We supply servo axes to builders of robots and handling machines, and need an AC servo motor for our existing 200 V amplifier.
We are a motor maker with our own metalworking, moulding and winding lines.

1. Volume: 50,000 a year. Dedicated tooling pays. Skilled labour is short: no winding by hand, and the feedback unit must reach the main line already tested.
2. Rating: 400 W at 3000 rpm, 1.27 N m continuous, 4.8 N m for up to 3 s. Top speed is 6000 rpm at light load.
3. The amplifier gives three phases at 200 V, 2.8 A continuous and 10.8 A peak. It also does the stopping; no holding brake is needed.
4. Feedback: incremental, 2000 lines a turn, from 5 V and 0.15 A. A, B and index return on three RS-422 pairs, which carry the rotor's pole signals for a moment after power-up.
5. Mounting: 60 mm square flange, pilot 50 h7 and 3 mm high, four M5 cap screws on a 70 mm circle, driven from the motor's side.
6. Shaft: 14 h6, ending 30 mm in front of the mounting face, with an M5 thread 12 mm deep in its end.
7. Shaft loads: 250 N across, 20 mm in front of the mounting face, and 68 N along the axis either way. Bearing life is 15,000 h at 3000 rpm under both.
8. Space: at most 125 mm behind the mounting face, cables included. Motors stand side by side at 70 mm pitch, so cables leave on one free side, where rigid parts may rise 50 mm above the shaft's axis.
9. Mass: at most 1.6 kg with short cable ends.
10. Environment: 40 °C, no forced air, IP67 apart from the shaft passage and the free cable ends. Insulation class F.
11. Either cable can be changed without touching the winding or the feedback alignment.
12. This is a mid-priced product. Cost matters, but not ahead of the rating.

---

**What the flange leaves for torque**

The 60 mm square fixes the diameter. With 2 mm of frame at the flats, the stator can be 56 mm across. I take a bore of 34.4 mm and a core of 114 sheets of 0.35 mm, 39.9 mm long. At 1.27 N m the shear in the air gap is T/(2πr²L) = 1.27/(2π × 0.0172² × 0.0399) = 17 kPa, and at 4.8 N m it is 65 kPa. That calls for strong magnets on the rotor's surface.

Twelve slots with either eight or ten poles allow one coil per tooth. Ten poles have a winding factor of 0.933, eight have 0.866. I estimate 1.35 N m at 2.8 A with ten poles; eight would give 1.35 × 0.866/0.933 = 1.25 N m, which is too little.

**Getting 48 turns onto each tooth**

Each coil side has 18.5 mm² of slot. Forty-eight wires of 0.6 mm over the enamel take 13.6 mm², a 73% fill. In a closed one-piece stator, a needle lane 2 mm wide would cost each side 1 × 6.4 = 6.4 mm² and leave 12.1 mm², less than the wire itself. Twelve separate tooth segments would wind easily, but the bore's roundness would then depend on twelve pieces.

So the core has two parts. A star of teeth is joined round the bore by bridges 0.4 mm thick, and its slots open outward. Coils of self-bonding wire are wound on a spindle, baked and pushed on from outside. A yoke is then heated and shrunk over the teeth, 0.02 mm tight at each tooth's end. The price is some magnet flux lost through the bridges.

The copper runs at 2.8/0.22 = 12.7 A/mm², so the heads are potted to carry heat into the frame. The yoke is 0.08 mm tight in the frame. Aluminium outgrows steel by about 0.00064 mm/K on 56 mm, so at nominal sizes the grip lasts to 125 K above room temperature. Each 0.01 mm of tolerance takes 16 K off that, so the tolerances must be added up before release.

**The rotor**

Ten crowned NdFeB bars are glued to flats on a laminated core and bound with 0.2 mm of glass tape, which leaves a running gap of 0.4 mm. At 6000 rpm a 6.5 g magnet pulls 0.0065 × 0.015 × 628² = 38 N on 312 mm² of glue, or 0.12 MPa.

The core is shrunk on the C45 shaft. At the loosest fit, 0.009 mm, the pressure is about 29 MPa and the joint holds some 70 N m. A brass ring at each end takes the balancing cuts.

**Carrying 250 N on the shaft**

The bearings' middles are 64.5 mm apart. The front one carries 250 × 88/64.5 = 341 N and the rear one 91 N. A wave washer behind the rear bearing adds 50 N, so an outward pull loads the front bearing with 118 N along the axis. For a 6003 rated at about 6.0 kN, the equivalent load is 0.56 × 341 + 1.85 × 118 = 409 N, and the life is (6000/409)³ million turns, or about 17,500 h. Where the 14 mm end meets its 17 mm collar, bending is 250 × 15.5 N mm, or 14 MPa. Even tripled for the notch, that is 43 MPa, against some 250 MPa of fatigue strength.

The front bearing fixes the shaft. Its seat is 0.015 mm tight, but aluminium loses that within about 40 K, so retaining compound and a screwed ring hold the outer ring too. A snap ring backs the inner ring. The rear 6000 slides in its bracket and takes up thermal growth; an O-ring in its seat keeps it from creeping.

**A body the mounting screws can pass**

The M5 screws need free corners along the whole motor. A constant section with four corner channels suits an extrusion, here 6063-T6, sawn and bored. An M5 head of 8.5 mm has 0.5 mm to the channel's walls. A cast frame with its flange in one piece would save a joint, but needs draft along 66 mm where only 2 mm of wall is available.

Flange, rear bracket, encoder cover and cable lid are die-cast in A380, with draft, and are machined where they fit or seal, except the lid, which is used as cast. Four M3 tie screws clamp flange, frame and bracket. At 1.5 kN each, friction holds 4 × 1500 × 0.15 × 0.03 = 27 N m against the 4.8 N m peak. Four separate M2.5 screws hold spacer and cover, so the motor stays closed when the encoder is opened.

**Reading 2000 lines**

One line is 0.18°. A single magnet over a sensor chip typically errs by a few tenths of a degree, more than a whole line. A glass disc with its track at 11 mm radius is centred within 0.005 mm on its hub, which has 0.005 mm of play each way on the shaft. Together they err by about 0.01/11 rad, or 0.05°, so the encoder is optical.

Disc and mask stand 0.3 mm apart, set by a shim. Emitter holder, disc and board are assembled and tested on the bench, and go on as one unit. Three M2 screws in 2.9 mm holes let holder and board shift 0.45 mm each way for alignment. Flats on the hub turn the disc for phasing.

The detector gives six signals: A, B, index and three for the poles. Sent side by side they would need six pairs, and the cable has three to spare. So two RS-422 drivers on the rear of the board share the three pairs, and a supply monitor enables one at a time: the pole signals for about 0.2 s after power-up, then A, B and index. At 3 V on 100 ohms each pair takes 30 mA. With the detector's 10 mA and the emitter at its full 50 mA that would be all of the 150 mA, so the emitter runs at 30 mA and the encoder draws 3 × 30 + 10 + 30 = 130 mA.

**Two cables on one side**

An encoder cable straight out of the rear wall would need 110 mm plus a 1.4 mm grommet lip, a 12 mm bend and half the cable: 126 mm, over the limit. It leaves through a lid on top of the cover instead and turns forward.

An upright power gland would reach 57.6 mm above the axis. Laid flat and pointing forward, its nut reaches 43.7 mm. The power plug sits in a moulded hood and meets four pins in the frame. They stand on a trapezoid, so it fits one way only, and the earth pin makes first.

**Keeping water out**

O-rings of 1 mm cord sit on the spigots, and all body screws lie outside them. Hood and lid have 1 mm gaskets, held at 0.8 mm by hard stops. A rubber sleeve and a grommet close round the cables. Hood, pin base, spacer and winding insulators are moulded in PBT-GF30.

**Order of assembly and service**

1. Push coils on the star, shrink on the yoke, solder the connection board, drop the stator into the heated frame and pot it.
2. Press the front bearing into the flange and fit its ring, then the rotor and snap ring.
3. Guide the frame over the rotor, add the bracket and tighten the tie screws.
4. Fit the pin base, then the encoder; align and phase it.
5. Add spacer, cover and power hood.

The power cable comes off with the hood's four screws. The encoder cable comes off with cover and lid, and the encoder's own screws stay tight.

**Check against the brief**

- Volume and labour: met in layout. Coils are machine-wound and the encoder arrives tested.
- Torque: to be tested. The estimates are 1.35 N m at 2.8 A and 4.9 at 10.8 A, only 2% above the peak asked for. If they prove too high, core and magnets must be longer.
- Speed: to be tested. The winding should return about 186 V at 6000 rpm, which leaves little torque there.
- Feedback: 2000 lines met, and the drivers for the three pairs are on the board. Signals, the change-over 0.2 s after power-up and the 0.15 A supply, of which I estimate 0.13 A is used, are to be tested with the amplifier.
- Flange, pilot, screws and shaft end: met, with the pilot 49.975 to 50 mm and the shaft end 13.989 to 14 mm. The M5 thread reaches 12 mm deep, but the shaft's centre takes its first 2.2 mm.
- Shaft loads and life: across and outward, met by calculation for fatigue, about 17,500 h. Inward, the front bearing carries only 68 − 50 = 18 N along the axis and lasts longer. The shaft's shift under that push and the grease's life in a warm motor are to be tested.
- Length: met, 110 mm of 125. Height: met, 43.7 mm of 50. Pitch: met, 60.2 mm wide over the labels, of 70.
- Mass: met, 1.4 kg of 1.6.
- IP67: to be tested.
- Class F at 40 °C: to be tested. Wire, slot film and resin are specified as class F; the polyester film and the PBT insulators still have to prove themselves in the system. A 3 s peak puts 3 × 1.55 × 10.8² × 3 = 1.6 kJ into 120 g of copper: 35 K from cold, nearly 50 K when hot. So the winding must be below about 105 °C when a peak begins.
- Cable changes: met.
- Price: not costed. The core's reamed bore and the encoder's alignment are the steps to watch.

Weak spots still open: an inward push of 68 N overcomes the washer's 50 N, so the shaft can move back by the front bearing's play and narrow the 0.3 mm disc gap; this needs a test, and the play worked out first. If the gap can't spare it, a thinner shim must widen it, and the signals must be tested again; a washer of 68 N would cut the bearing's life to about 13,800 h, which is too short. The encoder board may reach about 90 °C at rated load, but its JST GH socket and plug are rated to 85 °C and must give way to a hotter-rated pair. There is no temperature sensor, so overload protection rests with the amplifier, and no shaft seal. The buyer has yet to confirm that the amplifier's overload trip suits this winding.

design.py (build123d, millimetres) builds the pieces and their assembly, and ends with product, the parts list, where each made piece names the folder of its shop programs. Its other words: bodies: what moves as one, the first standing still; joins: how the copies of a body hold; joints: a tree, each at 0 in the pose drawn; flexible: thin and springy; cables: drawn only; order: each copy with the way it comes from, and how far; show: about six seconds of the product at work; stands: false if it is held, hung or bolted down; mounted: what a wall, door or bench holds; in_place: wound, tied or threaded where it sits; yearly: how many are made in a year; spec: the ratings, loads, sizes and flows of such a product; drives: what moves each axis; tools: tool points with their payload; tolerances: datums, sizes and fits that matter, by piece. Part 1 of 3:

FILE: design.py
"""AC servo motor, 400 W, 200 V, 3000 rpm: 60 mm flange, 12 slots, 10 poles, optical incremental encoder.

Motor frame: Z runs along the shaft from the mounting face to the rear, Y is up.
Outlet and lid frames: Z is up, Y runs to the rear.
"""
import math

from build123d import *


# ---- Body
SIDE = 60
CHANNEL_AT, CHANNEL_R, EDGE_R = 20, 4.5, 1.5  # corner channels, room for the M5 mounting screws
FLANGE_T, FRAME_L, BRACKET_T, SPACER_L, COVER_T, COVER_L = 8.5, 66, 3.5, 11.5, 5.5, 20.5
BRACKET_AT = FLANGE_T + FRAME_L
SPACER_AT = BRACKET_AT + BRACKET_T
COVER_AT = SPACER_AT + SPACER_L
LEAD_IN = 0.3
SPIGOT_L, SPIGOT_PLAY = 2.7, 0.03
CORD, GROOVE_W, GROOVE_DEPTH = 1, 1.5, 0.8  # O-rings on the spigots
OUTSIDE_DRAFT, INSIDE_DRAFT, POCKET_DRAFT, PLASTIC_DRAFT, CAST_STOCK = 1.5, 4, 6, 0.6, 0.4
BLEND = 0.5  # inside corners of castings and mouldings
GATE_FLAT = 0.6  # a moulding that goes into a bore is gated on a flat this deep, so that the vestige clears the bore
PITCH = {2: 0.4, 2.5: 0.45, 3: 0.5, 5: 0.8, 10: 0.75}
CLEAR = {2: 2.4, 2.5: 2.9, 3: 3.4, 5: 5.5}
LOCK_WASHER_D, LOCK_WASHER_T = {2.5: 5.1, 3: 6.2}, {2.5: 0.6, 3: 0.8}  # DIN 127 B
STOP_D = 4.4  # bosses round the lid's screws limit its gasket's squeeze to a fifth
TIE_X, TIE_Y, TIE_L = 26.5, 16, 75
TIE_SPOTS = [(TIE_Y, TIE_X), (-TIE_X, TIE_Y), (-TIE_Y, -TIE_X), (TIE_X, -TIE_Y)]
COVER_SCREW_X, COVER_SCREW_Y, COVER_SCREW_L = 27, 10.5, 25
COVER_SPOTS = [(-COVER_SCREW_X, COVER_SCREW_Y), (COVER_SCREW_X, COVER_SCREW_Y),
               (COVER_SCREW_Y, -COVER_SCREW_X), (-COVER_SCREW_Y, -COVER_SCREW_X)]

# ---- Front flange: 60 mm servo flange, pilot 50 h7, four holes on a 70 circle
FLANGE_CORNER, EAR_T, BOLT_CIRCLE = 3.5, 6, 70
PILOT_D, PILOT_H, OPENING_D = 49.99, 3, 22.5
POCKET_R0, POCKET_R1, POCKET_RIB, POCKET_DEPTH, POCKET_CORNER = 20.8, 23.8, 7, 2.5, 0.8
FRONT_BEARING = (17, 35, 10)  # 6003
FRONT_BEARING_AT, LIP_RELIEF_D, LIP_RELIEF = -1.5, 30, 0.3
RETAINER_D, RETAINER_BORE, RETAINER_T, RETAINER_SCREW_R, RETAINER_SCREW_L = 49, 31, 1.2, 21, 6
RETAINER_NIP = 0.25  # the bearing stands proud of the recess, the narrowest by 0.08, so the retainer always springs on its outer ring
FRONT_SEAT_GRIP = 0.015
RECESS_D, RETAINER_THREAD, RETAINER_DRILLED = 50, 5.3, 6.1
HOLLOW_R0, HOLLOW_R1, HOLLOW_FLOOR, HOLLOW_RIB = 20.3, 24, 3, 6.5
TIE_THREAD, TIE_DRILLED = 6.4, 7.2

# ---- Stator
SLOTS, SHEET_T, SHEETS = 12, 0.35, 114
STACK = SHEETS * SHEET_T
CORE_END = 56.5
CORE_AT, CORE_MIDDLE = CORE_END - STACK, CORE_END - STACK / 2
STATOR_D, STATOR_BORE, SHRINK_FIT, REAR_BORE = 56, 34.4, 0.08, 53
# The core is in two parts: a star of teeth, whose slots open outward and take finished coils, and a yoke that is shrunk on the teeth's ends
TOOTH_W, SHOE_AT, YOKE_AT, TOOTH_END, SLOT_CORNER = 4.6, 17.9, 24.8, 25.7, 0.2
BRIDGE_T, BRIDGE_W = 0.4, 2.4  # thin bridges join the shoes round the bore, and saturate
YOKE_GRIP, SOCKET_PLAY = 0.02, 0.02  # at each tooth's end, and beside it
KEY_NOTCH_W, KEY_NOTCH_DEPTH = 2, 0.6  # the shrinking fixture clocks the core to the frame by this notch
LINER_T, LINER_SEAM = 0.2, 0.1
TOOTH_PLAY, YOKE_PLAY, END_PLAY, LINER_PLAY = 0.05, 0.1, 0.15, 0.05  # round a finished coil: to tooth, yoke, core's end and slot's middle
INSULATOR_T, GUARD_W, INNER_GUARD_T, INNER_GUARD_H, OUTER_GUARD_T, OUTER_GUARD_H = 1, 4.4, 0.8, 3, 1.1, 4.7
HEAD_H0, HEAD_H1 = 2.4, 3.6
WIRE_D, WIRE_END_R, WIRE_END_ANGLE, WIRE_END_OUT = 0.6, 23.5, 6, 0.6
FRONT_RESIN_H, RESIN_COVER = 5.2, 1
GUIDE_BORE, GUIDE_T, FUNNEL_D, FUNNEL_END_D, GUIDE_PEG_H, GUIDE_PEG_ANGLES = 42, 1.2, 2.4, 0.8, 1.4, (45, 165, 285)
GUIDE_AT = CORE_END + END_PLAY + OUTER_GUARD_H
RING_BOARD_D, RING_BOARD_BORE, RING_BOARD_T, RING_BOARD_AT = 52.4, 35, 1, GUIDE_AT + GUIDE_T
RESIN_END = RING_BOARD_AT + RING_BOARD_T + RESIN_COVER
WIRE_HOLE, LEAD_HOLE, LEAD_R = 1, 1.3, 19.2
LEAD_ANGLES = {"U": -14, "V": 6, "W": -34}
RING_BOARD_TURN = 180  # all coils are alike, so the board works in any of twelve places; here its leads have most slack

# ---- Shaft and rotor
SHAFT_D, SHAFT_OUT, COLLAR_AT, COLLAR_BLEND, TIP_CHAMFER = 13.995, 30, -4.5, 0.5, 0.5  # 14 h6
END_THREAD, END_DRILLED, END_SINK_D = 12, 15, 7.5
SHOULDER_D, CORE_SEAT_D, REAR_SHOULDER_D, NECK_D, TAIL_D = 20, 18, 13, 8, 6
BEARING_GRIP, CORE_GRIP, TAIL_PLAY = 0.008, 0.025, 0.01
SNAP_RING_D, SNAP_RING_T, SNAP_RING_GAP, SNAP_GROOVE_D, SNAP_GROOVE_W = 19.7, 1, 2, 16.2, 1.1  # groove to DIN 471 for a 17 shaft
POLES, POLE_FLAT, POLE_RIB_W, POLE_RIB_H = 10, 13.6, 0.7, 0.5
MAGNET_W, MAGNET_T, MAGNET_EDGE, BINDING_T = 7.9, 3, 2.3, 0.2
MAGNET_L = STACK - 0.4  # the core is stacked to the nearest sheet
ROTOR_D = 2 * (POLE_FLAT + MAGNET_T)
BALANCE_T = 2.5
REAR_BEARING, REAR_BEARING_AT = (10, 26, 8), 64  # 6000
TAIL_AT, TAIL_L, TAIL_THREAD, TAIL_DRILLED = 79.5, 5, 6.2, 7.5

# ---- Rear bracket
BOSS_D, BOSS_L, SEAT_PLAY, WAVE_GAP = 32, 11, 0.01, 1.3
SEAT_RELIEF_D, SEAT_RELIEF, SHAFT_HOLE = 20, 0.7, 9
CREEP_RING_BORE = 25.5  # an O-ring in the seat centres the sliding ring and keeps it from creeping
RIM_BORE, WEB_T, RIB_W, RIBS = 48, 2.7, 5.5, 6
LOOSE_SPIGOT_D, LOOSE_GROOVE_DEPTH = 52.75, 0.7  # in the spacer's moulded bore
SPIGOT_RING_STRETCH = 0.3  # as fitted, the O-rings press on both groove and bore
POST_R, POST_ANGLES, EARTH_ANGLE = 20, (90, 210, 330), 30
WAVE_D, WAVE_BORE, WAVE_T, WAVES, WAVE_PRESS = 25.6, 21.4, 0.4, 3, 0.1

# ---- Spacer
HEAD_ROOM_R, HEAD_ROOM_DEPTH = 3.1, 3.5
PRY_W, PRY_L, PRY_DEPTH, PRY_AT = 4.5, 3, 0.7, 14.5
LOBE_CORE_D, LOBE_FLOOR = 3.4, 2

# ---- Encoder
HUB_D, HUB_L, HUB_FLANGE_D, HUB_FLANGE_AT, DISC_SEAT, HUB_END_T = 10, 12, 13, 3.5, 5, 7
HUB_NECK_D, HUB_FLATS, HUB_FLATS_L = 8.7, 7, 2.2  # the neck leaves room to centre the disc; its flats stand above the board, for the phasing key
SHIM_T = 0.5  # picked from 0.1 to 0.9 to set 0.3 between disc and mask
HUB_AT, HUB_SCREW_L = TAIL_AT + SHIM_T, 12
DISC_D, DISC_BORE, DISC_T, TRACK_R = 26, 9, 1, 11
HOLDER_D, HOLDER_T, HOLDER_H, HOLDER_BORE = 47, 1.5, 10, 11.5
TRIM_HOLE = 2.9  # holder and board shift together by 0.45 each way on their M2 screws, to align the mask
DUST_WALL_BORE, DUST_WALL_T, POST_D = 28, 1.4, 5.6
SIGHT_W, SIGHT_DEPTH = 2, 2.8  # a camera sees the gap between disc and mask through two notches
PEG_D, PEG_HOLE, PEG_H, PEG_ANGLES = 1.4, 1.5, 3, (90, 330)
PEG_R = 16.3
EMITTER_D, EMITTER_L, EMITTER_RIM_D, EMITTER_RIM_T, EMITTER_LENS = 4.7, 4, 5.4, 0.3, 0.8
EMITTER_SOCKET_D, EMITTER_SOCKET_H, LEAD_SLOT_W = 7.2, 6, 5.8
EMITTER_LEG_D, EMITTER_LEG_PITCH, EMITTER_LEG_R, EMITTER_LEG_HOLE = 0.45, 2.54, 18, 0.85
LEG_POST_SIZE, LEG_FUNNEL_D, LEG_FUNNEL_END_D = (6.4, 6), 1.7, 0.7
BOARD_D, BOARD_BORE, BOARD_T, BOARD_AT = 46, 10.5, 1.6, SPACER_AT + HOLDER_H
BOARD_SCREW_L, BOARD_WASHER_D, BOARD_WASHER_T = 16, 5, 0.3
DETECTOR_W, DETECTOR_T, MASK_W, MASK_T = 5, 1.2, 4, 0.5
DRIVER_SIZE, DRIVER_SPOTS = (6, 9.9, 1.75), [(x, 1) for x in (-14, 14)]  # SOIC-16, clear of the phasing key
MONITOR_SIZE, MONITOR_SPOT = (2.4, 2.9, 1.1), (7, -12)  # SOT-23
SOCKET_Y, SOCKET_SIZE, PLUG_SIZE, PLUG_AT, WAYS, WAY_PITCH = 9.5, (14.5, 4.25, 4.05), (12.5, 3, 5.7), 1, 9, 1.25  # JST GH

# ---- Encoder cover and cable lid
BOX_W, BOX_TOP, BOX_EDGE, COVER_WALL, BOX_DRAFT = 39, 26.2, 1, 2, 1.2
COVER_BORE, BOX_ROOM_R, BOX_ROOM_DRAFT = 49, 23.8, 2.2
WINDOW_W, WINDOW_L, WINDOW_R, NEST_W = 10.4, 8.8, 2.5, 14.4  # the ferrule's flange lies in a nest round the window
LID_T, LID_L, LID_CORNER, LID_GAP, LID_GASKET_T = 2, 14.7, 1, 0.8, 1
LID_AT = COVER_AT + COVER_L - LID_L / 2
GROMMET_X, GROMMET_Y, GROMMET_HOLE, GROMMET_D, GROMMET_LIP = 2.8, -1.2, 7, 8.4, 1.4
GASKET_WINDOW = (20, 11.2)  # clears the nest and leaves narrow lands, which can bulge and so do not bow the lid
SUNK_SPOTS = [(x, -4.2) for x in (-14, 14)]
PAN_SPOTS = [(x, 4.8) for x in (-17, 17)]
SUNK_HEAD_D, SUNK_HOLE, SUNK_THREAD, SUNK_DRILLED = 4.5, 2.5, 3.8, 4.8
PAN_THREAD, PAN_DRILLED = 5.4, 6.2
SIGNAL_D, SIGNAL_BORE, SIGNAL_CORE_D, SIGNAL_CORE_R = 5.2, 3.7, 0.9, 1.3
SIGNAL_INSIDE, SIGNAL_BEND_R, SIGNAL_BEND, SIGNAL_STRAIGHT, SIGNAL_HEADING = 6.5, 12, 75, 28.5, 246
FERRULE_T, FERRULE_L, FERRULE_PLAY = 0.5, 2.8, 0.2
NEST_DEPTH = GROMMET_LIP + FERRULE_T - LID_GAP
LOOP_R, LOOP_Y = 3, -8  # the cores' service loop

# ---- Power outlet
OUTLET_X, OUTLET_AT, OUTLET_W, OUTLET_L, OUTLET_CORNER = 6, 64.75, 26.6, 19.4, 1.5
OUTLET_SCREW_X, OUTLET_SCREW_Y, OUTLET_SCREW_L = 10.5, 6.75, 6
OUTLET_SPOTS = [(i * OUTLET_SCREW_X, j * OUTLET_SCREW_Y) for i in (-1, 1) for j in (-1, 1)]
OUTLET_THREAD, OUTLET_DRILLED = 4, 4.6  # blind with a flat floor, since they lie outside the seal
PAD_H, PAD_NOTCH_AT, PAD_NOTCH_R = 1.8, -6.75, 3  # the hood's seat is a pad on the frame
OUTLET_GAP, OUTLET_GASKET_T, HOOD_FLANGE_T = 0.8, 1, 1.6
LIMITER_D, LIMITER_BORE, LIMITER_FLANGE_D, LIMITER_FLANGE_T = 3, 2.2, 4.2, 0.3  # the screws clamp these sleeves, not the plastic
KNURL_D, KNURL_RIBS, KNURL_BITE = 3.2, 12, 0.09  # only a sleeve's knurl bites into the hood; its body is clear of the hole
HOOD_W, HOOD_FRONT, HOOD_BACK, HOOD_H, HOOD_BEVEL, HOOD_EDGE, HOOD_WALL = 16.6, -6.45, 7.75, 10.2, 2, 0.8, 1.5
NOTCH_W = 12.6
PORT_D, PORT_Y = 11, 1.75
BASE_T, BASE_SUNK, BASE_PLAY, BASE_SPIGOT_L, BASE_EAR_W = 1.6, 1.7, 0.2, 3.5, 6.2
BASE_SPOTS = [(x, 0.5) for x in (-8.3, 8.3)]
BASE_SCREW_L, BASE_THREAD, BASE_DRILLED = 5, 4.6, 5.4
PLATFORM_H, BARRIER_T, BARRIER_H, PIN_WEB, CELL_D, BASE_CORE_SIZE = 1.3, 1, 1.5, 2, 2.1, (1.8, 4.6)
PIN_D, PIN_UP, EARTH_PIN_UP, PIN_BARREL_D, PIN_BARREL_L = 1.3, 4, 5, 1.9, 2.4  # the earth pin makes first
PIN_GRIP, BARB_D, BARB_L, BARB_AT = 0.008, 1.38, 0.6, 0.8
# The pins stand on a trapezoid, so the plug goes on one way only; creepage is 2.9 or more to the frame and 4.9 or more between pins
PIN_X, PIN_Y = (3, 2.1), (0.3, 4)  # front row, rear row
PIN_SPOTS = {"U": (-PIN_X[0], PIN_Y[0]), "V": (PIN_X[0], PIN_Y[0]), "W": (-PIN_X[1], PIN_Y[1]), "PE": (PIN_X[1], PIN_Y[1])}
POWER_PLUG_SIZE = (9.4, 7.4, 8)
POWER_PLUG_Y = sum(PIN_Y) / 2
PLUG_RIB_T, PLUG_RIB_PLAY = 1.1, 0.15  # two ribs in the hood guide the plug onto the pins
GLAND_Z, GLAND_THREAD = 4.6, 10  # M10 x 0.75
GLAND_BORE = 5.6  # passes the four cores and leaves 1.7 under the thread's root; the sheath stops on the neck's end
GLAND_ROOT_D, GLAND_ROOT_L, GLAND_RELIEF_D, GLAND_RELIEF_L, GLAND_L = 10.4, 3.5, 9, 1.3, 9
NUT_D, NUT_L, NUT_FRONT_L, NUT_FLATS, NUT_RIBS, NUT_GROOVE_D, NUT_TURN, NUT_GAP = 13, 14, 6, 11.4, 24, 0.7, 35, 0.8
NUT_MOUTH_D, NUT_MOUTH_L, NUT_THREAD_L, NUT_END_T, NUT_HOLE = 10.7, 3, 6, 1.5, 7.3
SLEEVE_D, SLEEVE_SQUEEZE, SLEEVE_GRIP = 9, 0.6, 0.2
POWER_D, POWER_CORE_D, POWER_CORE_AT, POWER_BEND_R, POWER_BEND, POWER_STRAIGHT = 6.8, 2, 1.15, 40, 8, 9.5
LEAD_D, LEAD_BEND_R, LEAD_LOOP_R, LUG_T, LUG_L = 1.2, 3.8, 24.6, 0.5, 8

LABEL_L, LABEL_H, LABEL_T, LABEL_CORNER, LABEL_AT, LABEL_Y = 33.5, 14.5, 0.1, 1.5, 42.5, -3.7

ON_BASE = (Align.CENTER, Align.CENTER, Align.MIN)
HANGING = (Align.CENTER, Align.CENTER, Align.MAX)


# ---- Shared sketches and tools
def tan(degrees):
    return math.tan(math.radians(degrees))


def polar(r, degrees):
    return r * math.cos(math.radians(degrees)), r * math.sin(math.radians(degrees))


def level(z):
    return Plane.XY.offset(z)


def section(*points):
    """Half section of a round piece, from (radius, z) corners."""
    with BuildSketch(Plane.XZ) as sketch:
        with BuildLine():
            Polyline(*points, close=True)
        make_face()
    return sketch.sketch


def ring(outside, inside, z=0):
    with BuildSketch(level(z)) as sketch:
        Circle(outside / 2)
        Circle(inside / 2, mode=Mode.SUBTRACT)
    return sketch.sketch


def body_outline(z=0):
    """The square with its four corner channels."""
    with BuildSketch(level(z)) as sketch:
        Rectangle(SIDE, 2 * CHANNEL_AT)
        Rectangle(2 * CHANNEL_AT, SIDE)
        fillet([v for v in sketch.vertices() if max(abs(v.X), abs(v.Y)) < CHANNEL_AT + 1], CHANNEL_R)
        fillet([v for v in sketch.vertices() if max(abs(v.X), abs(v.Y)) > SIDE / 2 - 0.1], EDGE_R)
    return sketch.sketch


def sector(r0, r1, rib, count, corner, z):
    """One of the pockets that ribs leave in a ring; it lies on +X."""
    with BuildSketch(level(z)) as sketch:
        Circle(r1)
        Circle(r0, mode=Mode.SUBTRACT)
        for way in (-1, 1):
            with Locations(Rot(Z=way * 180 / count) * Pos(Y=way * (r1 - rib / 2))):
                Rectangle(4 * r1, 2 * r1, mode=Mode.SUBTRACT)
        fillet(sketch.vertices(), corner)
    return sketch.sketch


def corner_notches(spots, d):
    """Room in a gasket's corners for the stops round its screws."""
    r = d / 2 + 0.2
    with BuildSketch() as sketch:
        with Locations(*[(x + math.copysign(r, x), y + math.copysign(r, y)) for x, y in spots]):
            RectangleRounded(4 * r, 4 * r, r)
    return sketch.sketch


def on_plate(boss, bottom, top):
    """A boss blended into a plate that is still to be trimmed."""
    with BuildPart() as part:
        add(boss)
        with Locations((0, 0, top)):
            Box(2 * SIDE, 2 * SIDE, top - bottom, align=HANGING)
        fillet(part.faces().filter_by_position(Axis.Z, top - 0.01, top + 0.01).sort_by(SortBy.AREA)[-1].inner_wires()[0].edges(), BLEND)
    return part.part


def tapped(d, thread, drilled, point=140):
    """A blind tapped hole that runs from the origin to -Z."""
    core = (d - PITCH[d]) / 2
    with BuildPart() as hole:
        revolve(section((0, 0), (d / 2, 0), (d / 2, -thread), (core, -thread), (core, -drilled), (0, -drilled - core * tan(90 - point / 2))), Axis.Z)
    return hole.part


def spigot(d, bore, z, way, depth=GROOVE_DEPTH):
    """Corners of a spigot with its O-ring groove, from the face at z outward; way is +1 or -1 along Z."""
    root, end = bore / 2 - depth, z + way * SPIGOT_L
    return [(root, z), (root, z + way * GROOVE_W), (d / 2, z + way * GROOVE_W), (d / 2, end - way * LEAD_IN), (d / 2 - LEAD_IN, end)]


# ---- Housing
FLANGE_END = FLANGE_T + SPIGOT_L
RETAINER_AT = FRONT_BEARING_AT + FRONT_BEARING[2]
RECESS_AT, FRONT_SEAT_R = RETAINER_AT - RETAINER_NIP, (FRONT_BEARING[1] - FRONT_SEAT_GRIP) / 2
FLANGE_PILOT = [(PILOT_D / 2 - LEAD_IN, -PILOT_H), (PILOT_D / 2, LEAD_IN - PILOT_H), (PILOT_D / 2, 0)]
FLANGE_SPIGOT = spigot(STATOR_D - SPIGOT_PLAY, STATOR_D, FLANGE_T, 1)
FLANGE_BORE = [(RECESS_D / 2 + LEAD_IN, FLANGE_END), (RECESS_D / 2, FLANGE_END - LEAD_IN), (RECESS_D / 2, RECESS_AT),
               (FRONT_SEAT_R + LEAD_IN, RECESS_AT), (FRONT_SEAT_R, RECESS_AT - LEAD_IN), (FRONT_SEAT_R, FRONT_BEARING_AT), (LIP_RELIEF_D / 2, FRONT_BEARING_AT),
               (LIP_RELIEF_D / 2 - LEAD_IN, FRONT_BEARING_AT - LIP_RELIEF), (OPENING_D / 2, FRONT_BEARING_AT - LIP_RELIEF), (OPENING_D / 2, -PILOT_H)]
MOUNT_SPOTS = [polar(BOLT_CIRCLE / 2, 45 + 90 * k) for k in range(4)]
RETAINER_SPOTS = [polar(RETAINER_SCREW_R, 45 + 90 * k) for k in range(4)]


def pilot_pocket(stock=0):
    with BuildPart() as pocket:
        extrude(sector(POCKET_R0, POCKET_R1, POCKET_RIB, 4, POCKET_CORNER, -PILOT_H - stock), POCKET_DEPTH + stock)
        draft([f for f in pocket.faces() if abs(f.normal_at().Z) < 0.1], level(-PILOT_H), POCKET_DRAFT)
        fillet(pocket.edges().group_by(Axis.Z)[-1], BLEND)
    return pocket.part


def flange_hollow():
    with BuildPart() as hollow:
        extrude(sector(HOLLOW_R0, HOLLOW_R1, HOLLOW_RIB, 4, 1.5, HOLLOW_FLOOR), RECESS_AT + CAST_STOCK - HOLLOW_FLOOR)
        draft([f for f in hollow.faces() if abs(f.normal_at().Z) < 0.1], level(RECESS_AT), -INSIDE_DRAFT)
        fillet(hollow.edges().group_by(Axis.Z)[0], 0.8)
    return hollow.part


def flange_plate(front, rear):
    """The square with its four thinner ears."""
    with BuildPart() as cross:
        extrude(body_outline(front), rear - front, taper=OUTSIDE_DRAFT)
    with BuildPart() as plate:
        add(on_plate(cross.part, front, EAR_T))
        with BuildSketch(level(front)):
            RectangleRounded(SIDE, SIDE, FLANGE_CORNER)
        extrude(amount=rear - front, taper=OUTSIDE_DRAFT, mode=Mode.INTERSECT)
    return plate.part


def make_front_flange():
    with BuildPart() as flange:
        add(flange_plate(0, FLANGE_T))
        revolve(section((0, -PILOT_H), *FLANGE_PILOT, (0, 0)), Axis.Z)
        revolve(section((0, FLANGE_T), *FLANGE_SPIGOT, (0, FLANGE_END)), Axis.Z)
        revolve(section((0, FLANGE_END), *FLANGE_BORE, (0, -PILOT_H)), Axis.Z, mode=Mode.SUBTRACT)
        with Locations(level(RECESS_AT)), Locations(*RETAINER_SPOTS):
            add(tapped(2.5, RETAINER_THREAD, RETAINER_DRILLED), mode=Mode.SUBTRACT)
        with PolarLocations(0, 4):
            add(pilot_pocket(), mode=Mode.SUBTRACT)
            add(flange_hollow(), mode=Mode.SUBTRACT)
        with Locations(*MOUNT_SPOTS):
            Hole(CLEAR[5] / 2)
        with Locations(level(FLANGE_T)), Locations(*TIE_SPOTS):
            add(tapped(3, TIE_THREAD, TIE_DRILLED), mode=Mode.SUBTRACT)
    return flange.part


CORE_SHOULDER = CORE_END - FLANGE_T
FRAME_BORE = [(STATOR_D / 2 + LEAD_IN, 0), (STATOR_D / 2, LEAD_IN), (STATOR_D / 2, CORE_SHOULDER), (REAR_BORE / 2, CORE_SHOULDER),
              (REAR_BORE / 2, FRAME_L - LEAD_IN), (REAR_BORE / 2 + LEAD_IN, FRAME_L)]
FRAME_TOP = Plane(origin=(-OUTLET_X, SIDE / 2 + PAD_H, OUTLET_AT - FLANGE_T), x_dir=(-1, 0, 0), z_dir=(0, 1, 0))
COVER_THREAD, COVER_DRILLED = 5.5, 6.5
PORT_DEPTH = 10
PAD_LEFT, PAD_RIGHT, PAD_FRONT, PAD_REAR = -OUTLET_W / 2, CHANNEL_AT - OUTLET_X, -OUTLET_L / 2, BRACKET_AT - OUTLET_AT


def pad_outline():
    """Flush with the channel's wall and the frame's end, notched for the gland nut."""
    with BuildSketch() as sketch:
        with Locations((PAD_LEFT, PAD_FRONT)):
            Rectangle(PAD_RIGHT - PAD_LEFT, PAD_REAR - PAD_FRONT, align=(Align.MIN, Align.MIN))
        fillet(sketch.vertices().group_by(Axis.Y)[0], OUTLET_CORNER)
        with Locations((0, PAD_NOTCH_AT)):
            RectangleRounded(NOTCH_W, OUTLET_L, PAD_NOTCH_R, align=(Align.CENTER, Align.MAX), mode=Mode.SUBTRACT)
    return sketch.sketch


def base_outline(play=0):
    """The outlet's base, a round with two ears."""
    with BuildSketch() as sketch:
        with Locations((0, PORT_Y)):
            Circle((PORT_D - play) / 2)
        SlotCenterPoint((0, BASE_SPOTS[1][1]), BASE_SPOTS[1], BASE_EAR_W + BASE_PLAY - play)
    return sketch.sketch


def make_frame():
    with BuildPart() as frame:
        extrude(body_outline(), FRAME_L)
        extrude(FRAME_TOP * pad_outline(), PAD_H + EDGE_R, dir=-FRAME_TOP.z_dir)
        with Locations(*TIE_SPOTS):
            Hole(CLEAR[3] / 2)
        revolve(section((0, 0), *FRAME_BORE, (0, FRAME_L)), Axis.Z, mode=Mode.SUBTRACT)
        with Locations(level(FRAME_L)), Locations(*COVER_SPOTS):
            add(tapped(2.5, COVER_THREAD, COVER_DRILLED), mode=Mode.SUBTRACT)
        extrude(FRAME_TOP * base_outline(), BASE_SUNK, dir=-FRAME_TOP.z_dir, mode=Mode.SUBTRACT)
        with Locations(FRAME_TOP):
            with Locations((0, PORT_Y)):
                Cylinder(PORT_D / 2, PORT_DEPTH, align=HANGING, mode=Mode.SUBTRACT)
            with Locations(*OUTLET_SPOTS):
                add(tapped(2, OUTLET_THREAD, OUTLET_DRILLED, 180), mode=Mode.SUBTRACT)
        with Locations(FRAME_TOP.offset(-BASE_SUNK)), Locations(*BASE_SPOTS):
            add(tapped(2, BASE_THREAD, BASE_DRILLED, 180), mode=Mode.SUBTRACT)
    return frame.part


SEAT_D = REAR_BEARING[1] + SEAT_PLAY
SEAT_FLOOR = REAR_BEARING_AT + REAR_BEARING[2] + WAVE_GAP - BRACKET_AT
BRACKET_FRONT = spigot(REAR_BORE - SPIGOT_PLAY, REAR_BORE, 0, -1)
BRACKET_REAR = spigot(LOOSE_SPIGOT_D, REAR_BORE, BRACKET_T, 1, LOOSE_GROOVE_DEPTH)
BRACKET_RECESS = [(RIM_BORE / 2 + LEAD_IN, BRACKET_T + SPIGOT_L), (RIM_BORE / 2, BRACKET_T + SPIGOT_L - LEAD_IN), (RIM_BORE / 2, BRACKET_T)]
BRACKET_BORE = [(SEAT_D / 2 + 0.5, -BOSS_L), (SEAT_D / 2, 0.5 - BOSS_L), (SEAT_D / 2, SEAT_FLOOR), (SEAT_RELIEF_D / 2, SEAT_FLOOR),
                (SEAT_RELIEF_D / 2 - SEAT_RELIEF, SEAT_FLOOR + SEAT_RELIEF), (SHAFT_HOLE / 2, SEAT_FLOOR + SEAT_RELIEF), (SHAFT_HOLE / 2, BRACKET_T)]
CREEP_RING_AT = REAR_BEARING_AT + REAR_BEARING[2] / 2
CREEP_GROOVE_D, CREEP_GROOVE_AT = REAR_BEARING[1] + 2 * GROOVE_DEPTH, CREEP_RING_AT - BRACKET_AT - GROOVE_W / 2
POST_SPOTS = [polar(POST_R, a) for a in POST_ANGLES]
EARTH_SPOT = polar(POST_R, EARTH_ANGLE)


def bracket_pocket():
    with BuildPart() as pocket:
        extrude(sector(BOSS_D / 2 + 1, RIM_BORE / 2, RIB_W, RIBS, 1.8, BRACKET_T - WEB_T), WEB_T - BRACKET_T - SPIGOT_L - CAST_STOCK)
        draft([f for f in pocket.faces() if abs(f.normal_at().Z) < 0.1], level(-SPIGOT_L), POCKET_DRAFT)
        fillet(pocket.edges().group_by(Axis.Z)[-1], 0.8)
    return pocket.part


def make_rear_bracket():
    with BuildPart() as bracket:
        extrude(body_outline(), BRACKET_T, taper=OUTSIDE_DRAFT)
        revolve(section((0, 0), *BRACKET_FRONT, (BOSS_D / 2, -SPIGOT_L), (BOSS_D / 2, LEAD_IN - BOSS_L), (BOSS_D / 2 - LEAD_IN, -BOSS_L), (0, -BOSS_L)), Axis.Z)
        revolve(section(*BRACKET_REAR, *BRACKET_RECESS), Axis.Z)
        revolve(section((0, -BOSS_L), *BRACKET_BORE, (0, BRACKET_T)), Axis.Z, mode=Mode.SUBTRACT)
        with Locations((0, 0, CREEP_GROOVE_AT)):
            Cylinder(CREEP_GROOVE_D / 2, GROOVE_W, align=ON_BASE, mode=Mode.SUBTRACT)
        with PolarLocations(0, RIBS):
            add(bracket_pocket(), mode=Mode.SUBTRACT)
        with Locations(*TIE_SPOTS):
            Hole(CLEAR[3] / 2)
        with Locations(*COVER_SPOTS):
            Hole(CLEAR[2.5] / 2)
        with Locations(*POST_SPOTS):
            Hole(2 / 2)  # M2
        with Locations(EARTH_SPOT):
            Hole(3 / 2)  # M3
    return bracket.part


def spacer_bore():
    """Drafted from both ends, with a lead-in for each O-ring."""
    flare = SPACER_L / 2 * tan(PLASTIC_DRAFT)
    r = (REAR_BORE - flare) / 2
    with BuildPart() as bore:
        revolve(section((0, 0), (r + flare + LEAD_IN, 0), (r + flare, LEAD_IN), (r, SPACER_L / 2), (r + flare, SPACER_L - LEAD_IN),
                        (r + flare + LEAD_IN, SPACER_L), (0, SPACER_L)), Axis.Z)
    return bore.part


def spacer_front_cores():
    """Room for the tie screws' heads, and a core in each other lobe."""
    with BuildPart() as cores:
        with BuildSketch():
            with PolarLocations(0, 4), Locations((TIE_Y + HEAD_ROOM_R, TIE_X + HEAD_ROOM_R)):
                RectangleRounded(4 * HEAD_ROOM_R, 4 * HEAD_ROOM_R, HEAD_ROOM_R)
        extrude(amount=HEAD_ROOM_DEPTH, taper=1)
        fillet(cores.edges().group_by(Axis.Z)[-1], BLEND)
        with BuildSketch():
            with Locations(*[(-x, y) for x, y in TIE_SPOTS]):
                Circle(LOBE_CORE_D / 2)
        extrude(amount=SPACER_L - LOBE_FLOOR, taper=1)
        fillet(cores.edges().group_by(Axis.Z)[-1], BLEND)
    return cores.part


def make_spacer():
    with BuildPart() as spacer:
        extrude(body_outline(), SPACER_L, taper=PLASTIC_DRAFT)
        add([spacer_bore(), spacer_front_cores()], mode=Mode.SUBTRACT)
        # Notches to pry the cover off
        with BuildSketch(level(SPACER_L)):
            with PolarLocations(0, 4), Locations((-PRY_AT, SIDE / 2)):
                RectangleRounded(PRY_W, 2 * PRY_DEPTH, 0.4)
        extrude(amount=-PRY_L, taper=1, mode=Mode.SUBTRACT)
        # The lobes over the tie screws are cored from the rear
        with BuildSketch(level(SPACER_L)):
            with Locations(*TIE_SPOTS):
                Circle(LOBE_CORE_D / 2)
        extrude(amount=HEAD_ROOM_DEPTH + LOBE_FLOOR - SPACER_L, taper=1, mode=Mode.SUBTRACT)
        fillet(spacer.edges(Select.LAST).group_by(Axis.Z)[0], BLEND)
        with Locations(*COVER_SPOTS):
            Cone(CLEAR[2.5] / 2 - 0.07, CLEAR[2.5] / 2 + 0.05, SPACER_L, align=ON_BASE, mode=Mode.SUBTRACT)
    return spacer.part


COVER_SPIGOT = spigot(LOOSE_SPIGOT_D, REAR_BORE, 0, -1, LOOSE_GROOVE_DEPTH)
COVER_TOP = Plane(origin=(0, BOX_TOP, LID_AT - COVER_AT), x_dir=(-1, 0, 0), z_dir=(0, 1, 0))
WINDOW_DEPTH, BOX_STOCK = 6, 0.7


def box_outline(width, top, z):
    # Flat above
    with BuildSketch(level(z)) as sketch:
        Circle(width / 2)
        Rectangle(width, top, align=(Align.CENTER, Align.MIN))
    return sketch.sketch


def cover_body(front):
    """Plate and box, before the lid's seat is cut."""
    with BuildPart() as box:
        extrude(box_outline(BOX_W, BOX_TOP + BOX_STOCK, COVER_T), COVER_L - COVER_T, taper=BOX_DRAFT)
        fillet([e for e in box.edges().group_by(Axis.Z)[-1] if e.center().Y < BOX_TOP - 1], BOX_EDGE)
    with BuildPart() as body:
        add(on_plate(box.part, front, COVER_T))
        extrude(body_outline(front), COVER_L - front, taper=OUTSIDE_DRAFT, mode=Mode.INTERSECT)
    return body.part


def cover_room():
    floor = COVER_T - COVER_WALL
    with BuildPart() as room:
        with BuildSketch(level(floor)) as sketch:
            add(box_outline(BOX_W - 2 * COVER_WALL, SIDE, 0))
            Circle(BOX_ROOM_R, mode=Mode.INTERSECT)
            fillet([v for v in sketch.vertices() if v.Y > 1], 4)
        extrude(amount=COVER_L - COVER_WALL - floor, taper=BOX_ROOM_DRAFT)
        fillet(room.edges().group_by(Axis.Z)[-1], 1)
        with BuildSketch(level(-SPIGOT_L)):
            Circle(COVER_BORE / 2)
        extrude(amount=SPIGOT_L + floor, taper=INSIDE_DRAFT)
    return room.part


def make_encoder_cover():
    with BuildPart() as cover:
        add(cover_body(0))
        with Locations((0, BOX_TOP, COVER_T)):
            Box(SIDE, SIDE, COVER_L, align=(Align.CENTER, Align.MIN, Align.MIN), mode=Mode.SUBTRACT)
        revolve(section((0, 0), *COVER_SPIGOT, (0, -SPIGOT_L)), Axis.Z)
        add(cover_room(), mode=Mode.SUBTRACT)
        with Locations(*COVER_SPOTS):
            Hole(CLEAR[2.5] / 2)
        for width, depth in ((NEST_W, NEST_DEPTH), (WINDOW_W, WINDOW_DEPTH)):
            with BuildSketch(COVER_TOP), Locations((GROMMET_X, GROMMET_Y)):
                RectangleRounded(width, WINDOW_L, WINDOW_R)
            extrude(amount=-depth, mode=Mode.SUBTRACT)
        with Locations(COVER_TOP):
            with Locations(*SUNK_SPOTS):
                add(tapped(2, SUNK_THREAD, SUNK_DRILLED), mode=Mode.SUBTRACT)
            with Locations(*PAN_SPOTS):
                add(tapped(2.5, PAN_THREAD, PAN_DRILLED), mode=Mode.SUBTRACT)
    return cover.part


def lid_holes():
    with BuildPart() as holes:
        with BuildSketch(level(LID_T)):
            with Locations((GROMMET_X, GROMMET_Y)):
                Circle(GROMMET_HOLE / 2 + 0.05)
            with Locations(*PAN_SPOTS):
                Circle(CLEAR[2.5] / 2 + 0.1)
            with Locations(*SUNK_SPOTS):
                Circle(SUNK_HOLE / 2 + 0.15)
        extrude(amount=-LID_T - LID_GAP, taper=INSIDE_DRAFT)
        with Locations(level(LID_T)), Locations(*SUNK_SPOTS):
            Cone(SUNK_HOLE / 2, SUNK_HEAD_D / 2, (SUNK_HEAD_D - SUNK_HOLE) / 2, align=HANGING)
    return holes.part


def make_cable_lid():
    with BuildPart() as lid:
        with BuildSketch():
            RectangleRounded(BOX_W, LID_L, LID_CORNER)
        extrude(amount=LID_T, taper=INSIDE_DRAFT)
        fillet(lid.edges().group_by(Axis.Z)[-1], 0.4)
        with BuildSketch(), Locations(*PAN_SPOTS, *SUNK_SPOTS):
            Circle(STOP_D / 2)
        extrude(amount=-LID_GAP, taper=POCKET_DRAFT)
        add(lid_holes(), mode=Mode.SUBTRACT)
    return lid.part


def make_lid_gasket():
    with BuildPart() as gasket:
        with BuildSketch():
            RectangleRounded(BOX_W - 0.6, LID_L - 0.2, LID_CORNER)
            RectangleRounded(*GASKET_WINDOW, WINDOW_R, mode=Mode.SUBTRACT)
            with Locations(*SUNK_SPOTS):
                Circle(STOP_D / 2 + 0.1, mode=Mode.SUBTRACT)
            add(corner_notches(PAN_SPOTS, STOP_D), mode=Mode.SUBTRACT)
        extrude(amount=LID_GASKET_T)
    return gasket.part


def make_label():
    with BuildPart() as label:
        with BuildSketch():
            RectangleRounded(LABEL_L, LABEL_H, LABEL_CORNER)
        extrude(amount=LABEL_T)
    return label.part


# ---- Stator
HALF_SLOT = 180 / SLOTS


def slot_edge(along, short=0):
    """Beside the tooth on +X: how far across it is to the slot's middle, or to a line that stays short of it."""
    return along * tan(HALF_SLOT) - short / polar(1, HALF_SLOT)[0]


def dodecagon(across_flats):
    with BuildSketch() as sketch:
        RegularPolygon(across_flats / 2, SLOTS, major_radius=False, rotation=HALF_SLOT)
    return sketch.sketch


def bridge_notches(grow=0):
    """The notches between the shoes, which leave the bridges."""
    with BuildSketch() as sketch:
        with PolarLocations(STATOR_BORE / 2 + BRIDGE_T - grow, SLOTS, HALF_SLOT):
            RectangleRounded(BRIDGE_W, BRIDGE_W + 2 * grow, SLOT_CORNER, align=(Align.MIN, Align.CENTER))
    return sketch.sketch


def teeth(width, end):
    with BuildSketch() as sketch:
        with PolarLocations(STATOR_BORE / 2, SLOTS):
            RectangleRounded(end - STATOR_BORE / 2, width, SLOT_CORNER, align=(Align.MIN, Align.CENTER))
    return sketch.sketch


def star_outline():
    with BuildSketch() as sketch:
        add(dodecagon(2 * SHOE_AT))
        add(teeth(TOOTH_W, TOOTH_END))
        add(bridge_notches(), mode=Mode.SUBTRACT)
    return sketch.sketch


def make_stator_lamination():
    """The star of teeth."""
    with BuildPart() as sheet:
        extrude(star_outline(), SHEET_T)
        Hole(STATOR_BORE / 2)
    return sheet.part


def yoke_opening():
    with BuildSketch() as sketch:
        add(dodecagon(2 * YOKE_AT))
        add(teeth(TOOTH_W + 2 * SOCKET_PLAY, TOOTH_END - YOKE_GRIP))
    return sketch.sketch


def key_notch():
    with BuildSketch() as sketch:
        with Locations((0, KEY_NOTCH_DEPTH - STATOR_D / 2)):
            RectangleRounded(KEY_NOTCH_W, KEY_NOTCH_W, SLOT_CORNER, align=(Align.CENTER, Align.MAX))
    return sketch.sketch


def make_yoke_lamination():
    with BuildPart() as sheet:
        with BuildSketch():
            Circle((STATOR_D + SHRINK_FIT) / 2)
            add(yoke_opening(), mode=Mode.SUBTRACT)
            add(key_notch(), mode=Mode.SUBTRACT)
        extrude(amount=SHEET_T)
    return sheet.part


COIL_R0, COIL_R1 = SHOE_AT + LINER_T, YOKE_AT - YOKE_PLAY - LINER_T
LINER_AT, LINER_L = TOOTH_W / 2 + TOOTH_PLAY, STACK + 2 * (END_PLAY + INSULATOR_T)
COIL_SIDES = [Rot(X=0), Rot(X=180)]
INSULATOR_PLACES = [side * Pos(Z=STACK / 2 + END_PLAY) for side in COIL_SIDES]


def make_end_insulator():
    """The saddle under a coil's head, for the tooth on +X; the outer guard passes through the yoke's socket, so the gate is on the inner one."""
    with BuildPart() as insulator:
        with Locations((COIL_R0, 0)):
            Box(COIL_R1 + LINER_T - COIL_R0, 2 * LINER_AT, INSULATOR_T, align=(Align.MIN, Align.CENTER, Align.MIN))
            Box(INNER_GUARD_T, 2 * LINER_AT, INNER_GUARD_H, align=(Align.MAX, Align.CENTER, Align.MIN))
        with BuildSketch(), Locations((COIL_R1, 0)):
            Rectangle(OUTER_GUARD_T, GUARD_W, align=(Align.MIN, Align.CENTER))
        extrude(amount=OUTER_GUARD_H, taper=PLASTIC_DRAFT)
    return insulator.part


def make_slot_liner():
    """Film folded all round one side of the coil on +X, with its seam toward the slot's middle, far from the iron; z = 0 is the core's middle."""
    def outline(inset):
        inner, outer, short = SHOE_AT + inset, YOKE_AT - YOKE_PLAY - inset, LINER_PLAY + inset
        return (inner, LINER_AT + inset), (outer, LINER_AT + inset), (outer, slot_edge(outer, short)), (inner, slot_edge(inner, short))

    seam = (COIL_R0 + COIL_R1) / 2
    with BuildPart() as liner:
        with BuildSketch() as sketch:
            Polygon(*outline(0), align=None)
            fillet(sketch.vertices(), LINER_T)
            Polygon(*outline(LINER_T), align=None, mode=Mode.SUBTRACT)
            with Locations((seam, slot_edge(seam))):
                Rectangle(LINER_SEAM, 4 * LINER_T, mode=Mode.SUBTRACT)
        extrude(amount=LINER_L / 2, both=True)
    return liner.part


def make_coil():
    """The coil round the tooth on +X, with both wire ends; z = 0 is the core's middle."""
    # Wound on a spindle in six nested layers of 10, 10, 10, 9, 6 and 3 turns and baked to a block; the 48 turns are one solid
    with BuildPart() as coil:
        for r, head in ((COIL_R0, HEAD_H0), (COIL_R1, HEAD_H1)):
            with BuildSketch(Plane.YZ.offset(r)):
                RectangleRounded(2 * slot_edge(r, LINER_PLAY + LINER_T), LINER_L + 2 * head, head)
        loft()
        Box(2 * STATOR_D, 2 * (LINER_AT + LINER_T), LINER_L, mode=Mode.SUBTRACT)
        with Locations(*[(*polar(WIRE_END_R, a), LINER_L / 2 + HEAD_H0 / 2) for a in (-WIRE_END_ANGLE, WIRE_END_ANGLE)]):
            Cylinder(WIRE_D / 2, RING_BOARD_AT + RING_BOARD_T + WIRE_END_OUT - CORE_MIDDLE - LINER_L / 2 - HEAD_H0 / 2, align=ON_BASE)
    return coil.part


WIRE_END_SPOTS = [polar(WIRE_END_R, 2 * HALF_SLOT * k + a) for k in range(SLOTS) for a in (-WIRE_END_ANGLE, WIRE_END_ANGLE)]
GUIDE_PEG_SPOTS = [polar(WIRE_END_R, a) for a in GUIDE_PEG_ANGLES]
LEAD_SPOTS = {phase: polar(LEAD_R, a) for phase, a in LEAD_ANGLES.items()}


def wire_funnels():
    with BuildPart() as funnels:
        with Locations(*WIRE_END_SPOTS):
            Cone(FUNNEL_D / 2, FUNNEL_END_D / 2, GUIDE_T, align=ON_BASE)
    return funnels.part


GUIDE_FLAT_AT = RING_BOARD_D / 2 - GATE_FLAT


def guide_outline():
    """A ring with a flat for its gate."""
    with BuildSketch() as sketch:
        add(ring(RING_BOARD_D, GUIDE_BORE))
        split(bisect_by=Plane.YZ.offset(GUIDE_FLAT_AT), keep=Keep.BOTTOM)
    return sketch.sketch


def make_wire_guide():
    """Carries the connection board on three pegs, and funnels the 24 wire ends into its holes."""
    with BuildPart() as guide:
        extrude(guide_outline(), GUIDE_T)
        add(wire_funnels(), mode=Mode.SUBTRACT)
        with Locations(level(GUIDE_T)), Locations(*GUIDE_PEG_SPOTS):
            Cone(PEG_D / 2, PEG_D / 2 - 0.1, GUIDE_PEG_H, align=ON_BASE)
    return guide.part


def make_connection_board():
    with BuildPart() as board:
        extrude(ring(RING_BOARD_D, RING_BOARD_BORE), RING_BOARD_T)
        with Locations(*WIRE_END_SPOTS):
            Hole(WIRE_HOLE / 2)
        with Locations(*GUIDE_PEG_SPOTS):
            Hole(PEG_HOLE / 2)
        with Locations(*LEAD_SPOTS.values()):
            Hole(LEAD_HOLE / 2)
    return board.part


def make_encapsulation():
    """The resin round both winding heads, over the board's joints and along the bridges; z = 0 is the core's middle."""
    # It also fills the crevices between liners and iron
    with BuildPart() as resin:
        extrude(ring(STATOR_D, STATOR_BORE, -STACK / 2), -FRONT_RESIN_H)
        extrude(ring(REAR_BORE, STATOR_BORE, STACK / 2), RESIN_END - CORE_END)
        extrude(bridge_notches(-0.02), STACK / 2, both=True)
        extrude(dodecagon(2 * YOKE_AT) - dodecagon(2 * SHOE_AT), LINER_L / 2, both=True, mode=Mode.SUBTRACT)
        coil, insulator = make_coil(), make_end_insulator()
        with PolarLocations(0, SLOTS):
            add(coil, mode=Mode.SUBTRACT)
            with Locations(*INSULATOR_PLACES):
                add(insulator, mode=Mode.SUBTRACT)
        extrude(Pos(Z=GUIDE_AT - CORE_MIDDLE) * Rot(Z=RING_BOARD_TURN) * guide_outline(), GUIDE_T, mode=Mode.SUBTRACT)
        extrude(ring(RING_BOARD_D, RING_BOARD_BORE, RING_BOARD_AT - CORE_MIDDLE), RING_BOARD_T, mode=Mode.SUBTRACT)
        with Locations(Pos(Z=RING_BOARD_AT - CORE_MIDDLE) * Rot(Z=RING_BOARD_TURN)):
            with Locations(*GUIDE_PEG_SPOTS):
                Cylinder(PEG_D / 2, GUIDE_PEG_H, align=ON_BASE, mode=Mode.SUBTRACT)
            with Locations(*LEAD_SPOTS.values()):
                Cylinder(LEAD_HOLE / 2, RING_BOARD_T + RESIN_COVER, align=ON_BASE, mode=Mode.SUBTRACT)
    return resin.part


# ---- Rotor
SHAFT_END = TAIL_AT + TAIL_L
FRONT_STEPS = [(SHAFT_D, -SHAFT_OUT, COLLAR_AT), (FRONT_BEARING[0] + BEARING_GRIP, COLLAR_AT, RETAINER_AT)]  # diameter, from, to
REAR_STEPS = [(TAIL_D - TAIL_PLAY, SHAFT_END, TAIL_AT), (NECK_D, TAIL_AT, REAR_BEARING_AT + REAR_BEARING[2]),
              (REAR_BEARING[0] + BEARING_GRIP, REAR_BEARING_AT + REAR_BEARING[2], REAR_BEARING_AT),
              (REAR_SHOULDER_D, REAR_BEARING_AT, CORE_END + BALANCE_T + 1), (CORE_SEAT_D + CORE_GRIP, CORE_END + BALANCE_T + 1, CORE_AT - BALANCE_T)]


def stepped(steps, chamfer):
    """Corners of a shaft's end from its tip inward; every step begins with a chamfer."""
    corners = []
    for d, start, end in steps:
        corners += [(d / 2 - chamfer, start), (d / 2, start + math.copysign(chamfer, end - start)), (d / 2, end)]
    return corners + [(SHOULDER_D / 2, steps[-1][2])]

def make_shaft():
    with BuildPart() as shaft:
        revolve(section((0, -SHAFT_OUT), *stepped(FRONT_STEPS, TIP_CHAMFER), *stepped(REAR_STEPS, LEAD_IN)[::-1], (0, SHAFT_END)), Axis.Z)
        fillet(shaft.edges().filter_by(GeomType.CIRCLE).filter_by_position(Axis.Z, COLLAR_AT - 0.01, COLLAR_AT + 0.01).sort_by(SortBy.RADIUS)[0], COLLAR_BLEND)
        with Locations(Pos(Z=-SHAFT_OUT) * Rot(X=180)):
            add(tapped(5, END_THREAD, END_DRILLED), mode=Mode.SUBTRACT)
            Cone(0, END_SINK_D / 2, END_SINK_D / 2 / tan(30), align=HANGING, mode=Mode.SUBTRACT)  # 60 degree centre
        with Locations((0, 0, SHAFT_END)):
            add(tapped(3, TAIL_THREAD, TAIL_DRILLED), mode=Mode.SUBTRACT)
        extrude(ring(SHOULDER_D, SNAP_GROOVE_D, FRONT_BEARING_AT), -SNAP_GROOVE_W, mode=Mode.SUBTRACT)
    return shaft.part


def make_snap_ring():
    with BuildPart() as snap:
        extrude(ring(SNAP_RING_D, SNAP_GROOVE_D), -SNAP_RING_T)
        Box(SNAP_RING_GAP, SNAP_RING_D, SNAP_RING_T, align=(Align.CENTER, Align.MAX, Align.MAX), mode=Mode.SUBTRACT)
    return snap.part


def rotor_outline():
    """Ten flats for the magnets, with a rib between each two."""
    corner = POLE_FLAT / polar(1, 180 / POLES)[0]
    with BuildSketch() as sketch:
        RegularPolygon(corner, POLES, rotation=180 / POLES)
        with PolarLocations(corner, POLES, 180 / POLES):
            RectangleRounded(2 * POLE_RIB_H, POLE_RIB_W, 0.2)
    return sketch.sketch


def make_rotor_lamination():
    with BuildPart() as sheet:
        extrude(rotor_outline(), SHEET_T)
        Hole(CORE_SEAT_D / 2)
    return sheet.part


def make_magnet():
    """A crowned bar that stands on its flat at x = 0."""
    with BuildPart() as magnet:
        with BuildSketch():
            with BuildLine():
                Polyline((MAGNET_EDGE, MAGNET_W / 2), (0, MAGNET_W / 2), (0, -MAGNET_W / 2), (MAGNET_EDGE, -MAGNET_W / 2))
                ThreePointArc((MAGNET_EDGE, -MAGNET_W / 2), (MAGNET_T, 0), (MAGNET_EDGE, MAGNET_W / 2))
            make_face()
        extrude(amount=MAGNET_L)
    return magnet.part


def make_balance_ring():
    with BuildPart() as balance:
        extrude(ring(ROTOR_D, CORE_SEAT_D), BALANCE_T)
        chamfer(balance.edges().filter_by(GeomType.CIRCLE), LEAD_IN)
    return balance.part


def make_binding():
    with BuildPart() as binding:
        extrude(ring(ROTOR_D + 2 * BINDING_T, ROTOR_D), STACK + 2 * BALANCE_T)
    return binding.part


# ---- Bearings
def ball_row(bore, outside, width, play=0):
    """The balls, as one ring"""
    with BuildPart() as row:
        with Locations((0, 0, width / 2)):
            Torus((bore + outside) / 4, 0.13 * (outside - bore) + play)
    return row.part


def make_bearing_inner(bore, outside, width):
    with BuildPart() as inner:
        extrude(ring(bore + 0.32 * (outside - bore), bore), width)
        chamfer(inner.edges().filter_by(GeomType.CIRCLE).group_by(SortBy.RADIUS)[0], LEAD_IN)
        add(ball_row(bore, outside, width, 0.03), mode=Mode.SUBTRACT)
    return inner.part


def make_bearing_outer(bore, outside, width):
    """The outer ring with its two seals and the balls."""
    rim = 0.32 * (outside - bore)
    with BuildPart() as outer:
        extrude(ring(outside, outside - rim), width)
        chamfer(outer.edges().filter_by(GeomType.CIRCLE).group_by(SortBy.RADIUS)[-1], LEAD_IN)
        extrude(ring(outside - rim, bore + rim + 0.2, LEAD_IN), width - 2 * LEAD_IN)
        add(ball_row(bore, outside, width))
    return outer.part


def make_bearing_retainer():
    with BuildPart() as retainer:
        extrude(ring(RETAINER_D, RETAINER_BORE), RETAINER_T)
        with Locations(*RETAINER_SPOTS):
            Hole(CLEAR[2.5] / 2)
    return retainer.part


def make_wave_washer():
    rise = (WAVE_GAP + 2 * WAVE_PRESS - WAVE_T) / 2

    def wave(d):
        return Edge.make_spline([Vector(*polar(d / 2, a), rise * (1 + polar(1, WAVES * a)[0])) for a in range(0, 360, 10)], periodic=True)

    with BuildPart() as washer:
        add(Solid.extrude(Face.make_surface_from_curves(wave(WAVE_BORE), wave(WAVE_D)), (0, 0, WAVE_T)))
    return washer.part


# ---- Encoder
HUB_OUTSIDE = [(HUB_NECK_D / 2 - LEAD_IN, HUB_L), (HUB_NECK_D / 2, HUB_L - LEAD_IN), (HUB_NECK_D / 2, DISC_SEAT),
               (HUB_FLANGE_D / 2, DISC_SEAT), (HUB_FLANGE_D / 2, HUB_FLANGE_AT), (HUB_D / 2, HUB_FLANGE_AT), (HUB_D / 2, LEAD_IN), (HUB_D / 2 - LEAD_IN, 0)]
HUB_INSIDE = [(TAIL_D / 2 + LEAD_IN, 0), (TAIL_D / 2, LEAD_IN), (TAIL_D / 2, HUB_L - HUB_END_T), (CLEAR[3] / 2, HUB_L - HUB_END_T), (CLEAR[3] / 2, HUB_L)]


def make_disc_hub():
    with BuildPart() as hub:
        revolve(section(*HUB_OUTSIDE, *HUB_INSIDE), Axis.Z)
        with PolarLocations(HUB_FLATS / 2, 2), Locations((0, 0, HUB_L)):
            Box(HUB_NECK_D, HUB_NECK_D, HUB_FLATS_L, align=(Align.MIN, Align.CENTER, Align.MAX), mode=Mode.SUBTRACT)
    return hub.part


def make_gap_shim():
    with BuildPart() as shim:
        extrude(ring(NECK_D, TAIL_D + 0.1), SHIM_T)
    return shim.part


def make_code_disc():
    with BuildPart() as disc:
        extrude(ring(DISC_D, DISC_BORE), DISC_T)
    return disc.part


PEG_SPOTS = [polar(PEG_R, a) for a in PEG_ANGLES]
EMITTER_LEG_SPOTS = [(x, -EMITTER_LEG_R) for x in (-EMITTER_LEG_PITCH / 2, EMITTER_LEG_PITCH / 2)]


def holder_front_cores():
    """The emitter's bore, and the slot and funnels for its legs."""
    with BuildPart() as slot:
        with BuildSketch(), Locations((0, -(TRACK_R + EMITTER_LEG_R) / 2 + 0.4)):
            RectangleRounded(LEAD_SLOT_W, EMITTER_LEG_R - TRACK_R + LEAD_SLOT_W - 0.8, LEAD_SLOT_W / 2 - 0.1)
        extrude(amount=HOLDER_T, taper=1)
        with Locations((0, -TRACK_R)):
            Cone(EMITTER_D / 2 + 0.09, EMITTER_D / 2 + 0.02, EMITTER_SOCKET_H, align=ON_BASE)
        with Locations(level(HOLDER_T)), Locations(*EMITTER_LEG_SPOTS):
            Cone(LEG_FUNNEL_D / 2, LEG_FUNNEL_END_D / 2, HOLDER_H - HOLDER_T, align=ON_BASE)
    return slot.part


def make_emitter_holder():
    with BuildPart() as holder:
        with BuildSketch():
            Circle(HOLDER_D / 2)
        extrude(amount=HOLDER_T, taper=1)
        # Dust wall, with a webbed post for each screw and a post that guides the emitter's legs
        lean = HOLDER_H * tan(PLASTIC_DRAFT)
        Cone(DUST_WALL_BORE / 2 + DUST_WALL_T + 0.2, DUST_WALL_BORE / 2 + DUST_WALL_T + 0.2 - lean, HOLDER_H, align=ON_BASE)
        with Locations(*POST_SPOTS):
            Cone(POST_D / 2, POST_D / 2 - lean, HOLDER_H, align=ON_BASE)
        with BuildSketch(), PolarLocations(POST_R, len(POST_ANGLES), POST_ANGLES[0]):
            Rectangle(POST_D, 1.8, align=(Align.MAX, Align.CENTER))
        extrude(amount=HOLDER_H, taper=PLASTIC_DRAFT)
        with BuildSketch(), Locations((0, -EMITTER_LEG_R - LEG_FUNNEL_D)):
            RectangleRounded(*LEG_POST_SIZE, 1, align=(Align.CENTER, Align.MIN))
        extrude(amount=HOLDER_H, taper=PLASTIC_DRAFT)
        with BuildSketch(level(HOLDER_H)):
            Circle(DUST_WALL_BORE / 2 + 0.1)
        extrude(amount=HOLDER_T - HOLDER_H, taper=PLASTIC_DRAFT, mode=Mode.SUBTRACT)
        with BuildSketch(level(HOLDER_T)), Locations((0, -TRACK_R)):
            Circle(EMITTER_SOCKET_D / 2)
        extrude(amount=EMITTER_SOCKET_H - HOLDER_T, taper=1)
        fillet(holder.faces().filter_by_position(Axis.Z, HOLDER_T - 0.01, HOLDER_T + 0.01).edges().filter_by(lambda e: e.is_interior), BLEND)
        with Locations(level(HOLDER_H)), Locations(*PEG_SPOTS):
            Cone(PEG_D / 2, PEG_D / 2 - 0.1, PEG_H, align=ON_BASE)
        add(holder_front_cores(), mode=Mode.SUBTRACT)
        with Locations(*POST_SPOTS):
            Cone(TRIM_HOLE / 2, TRIM_HOLE / 2 + 0.1, HOLDER_H, align=ON_BASE, mode=Mode.SUBTRACT)
        with Locations((0, -TRACK_R, HOLDER_H)):
            Box(DISC_D, SIGHT_W, SIGHT_DEPTH, align=HANGING, mode=Mode.SUBTRACT)
        Cone(HOLDER_BORE / 2, HOLDER_BORE / 2 + 0.05, HOLDER_T, align=ON_BASE, mode=Mode.SUBTRACT)
    return holder.part
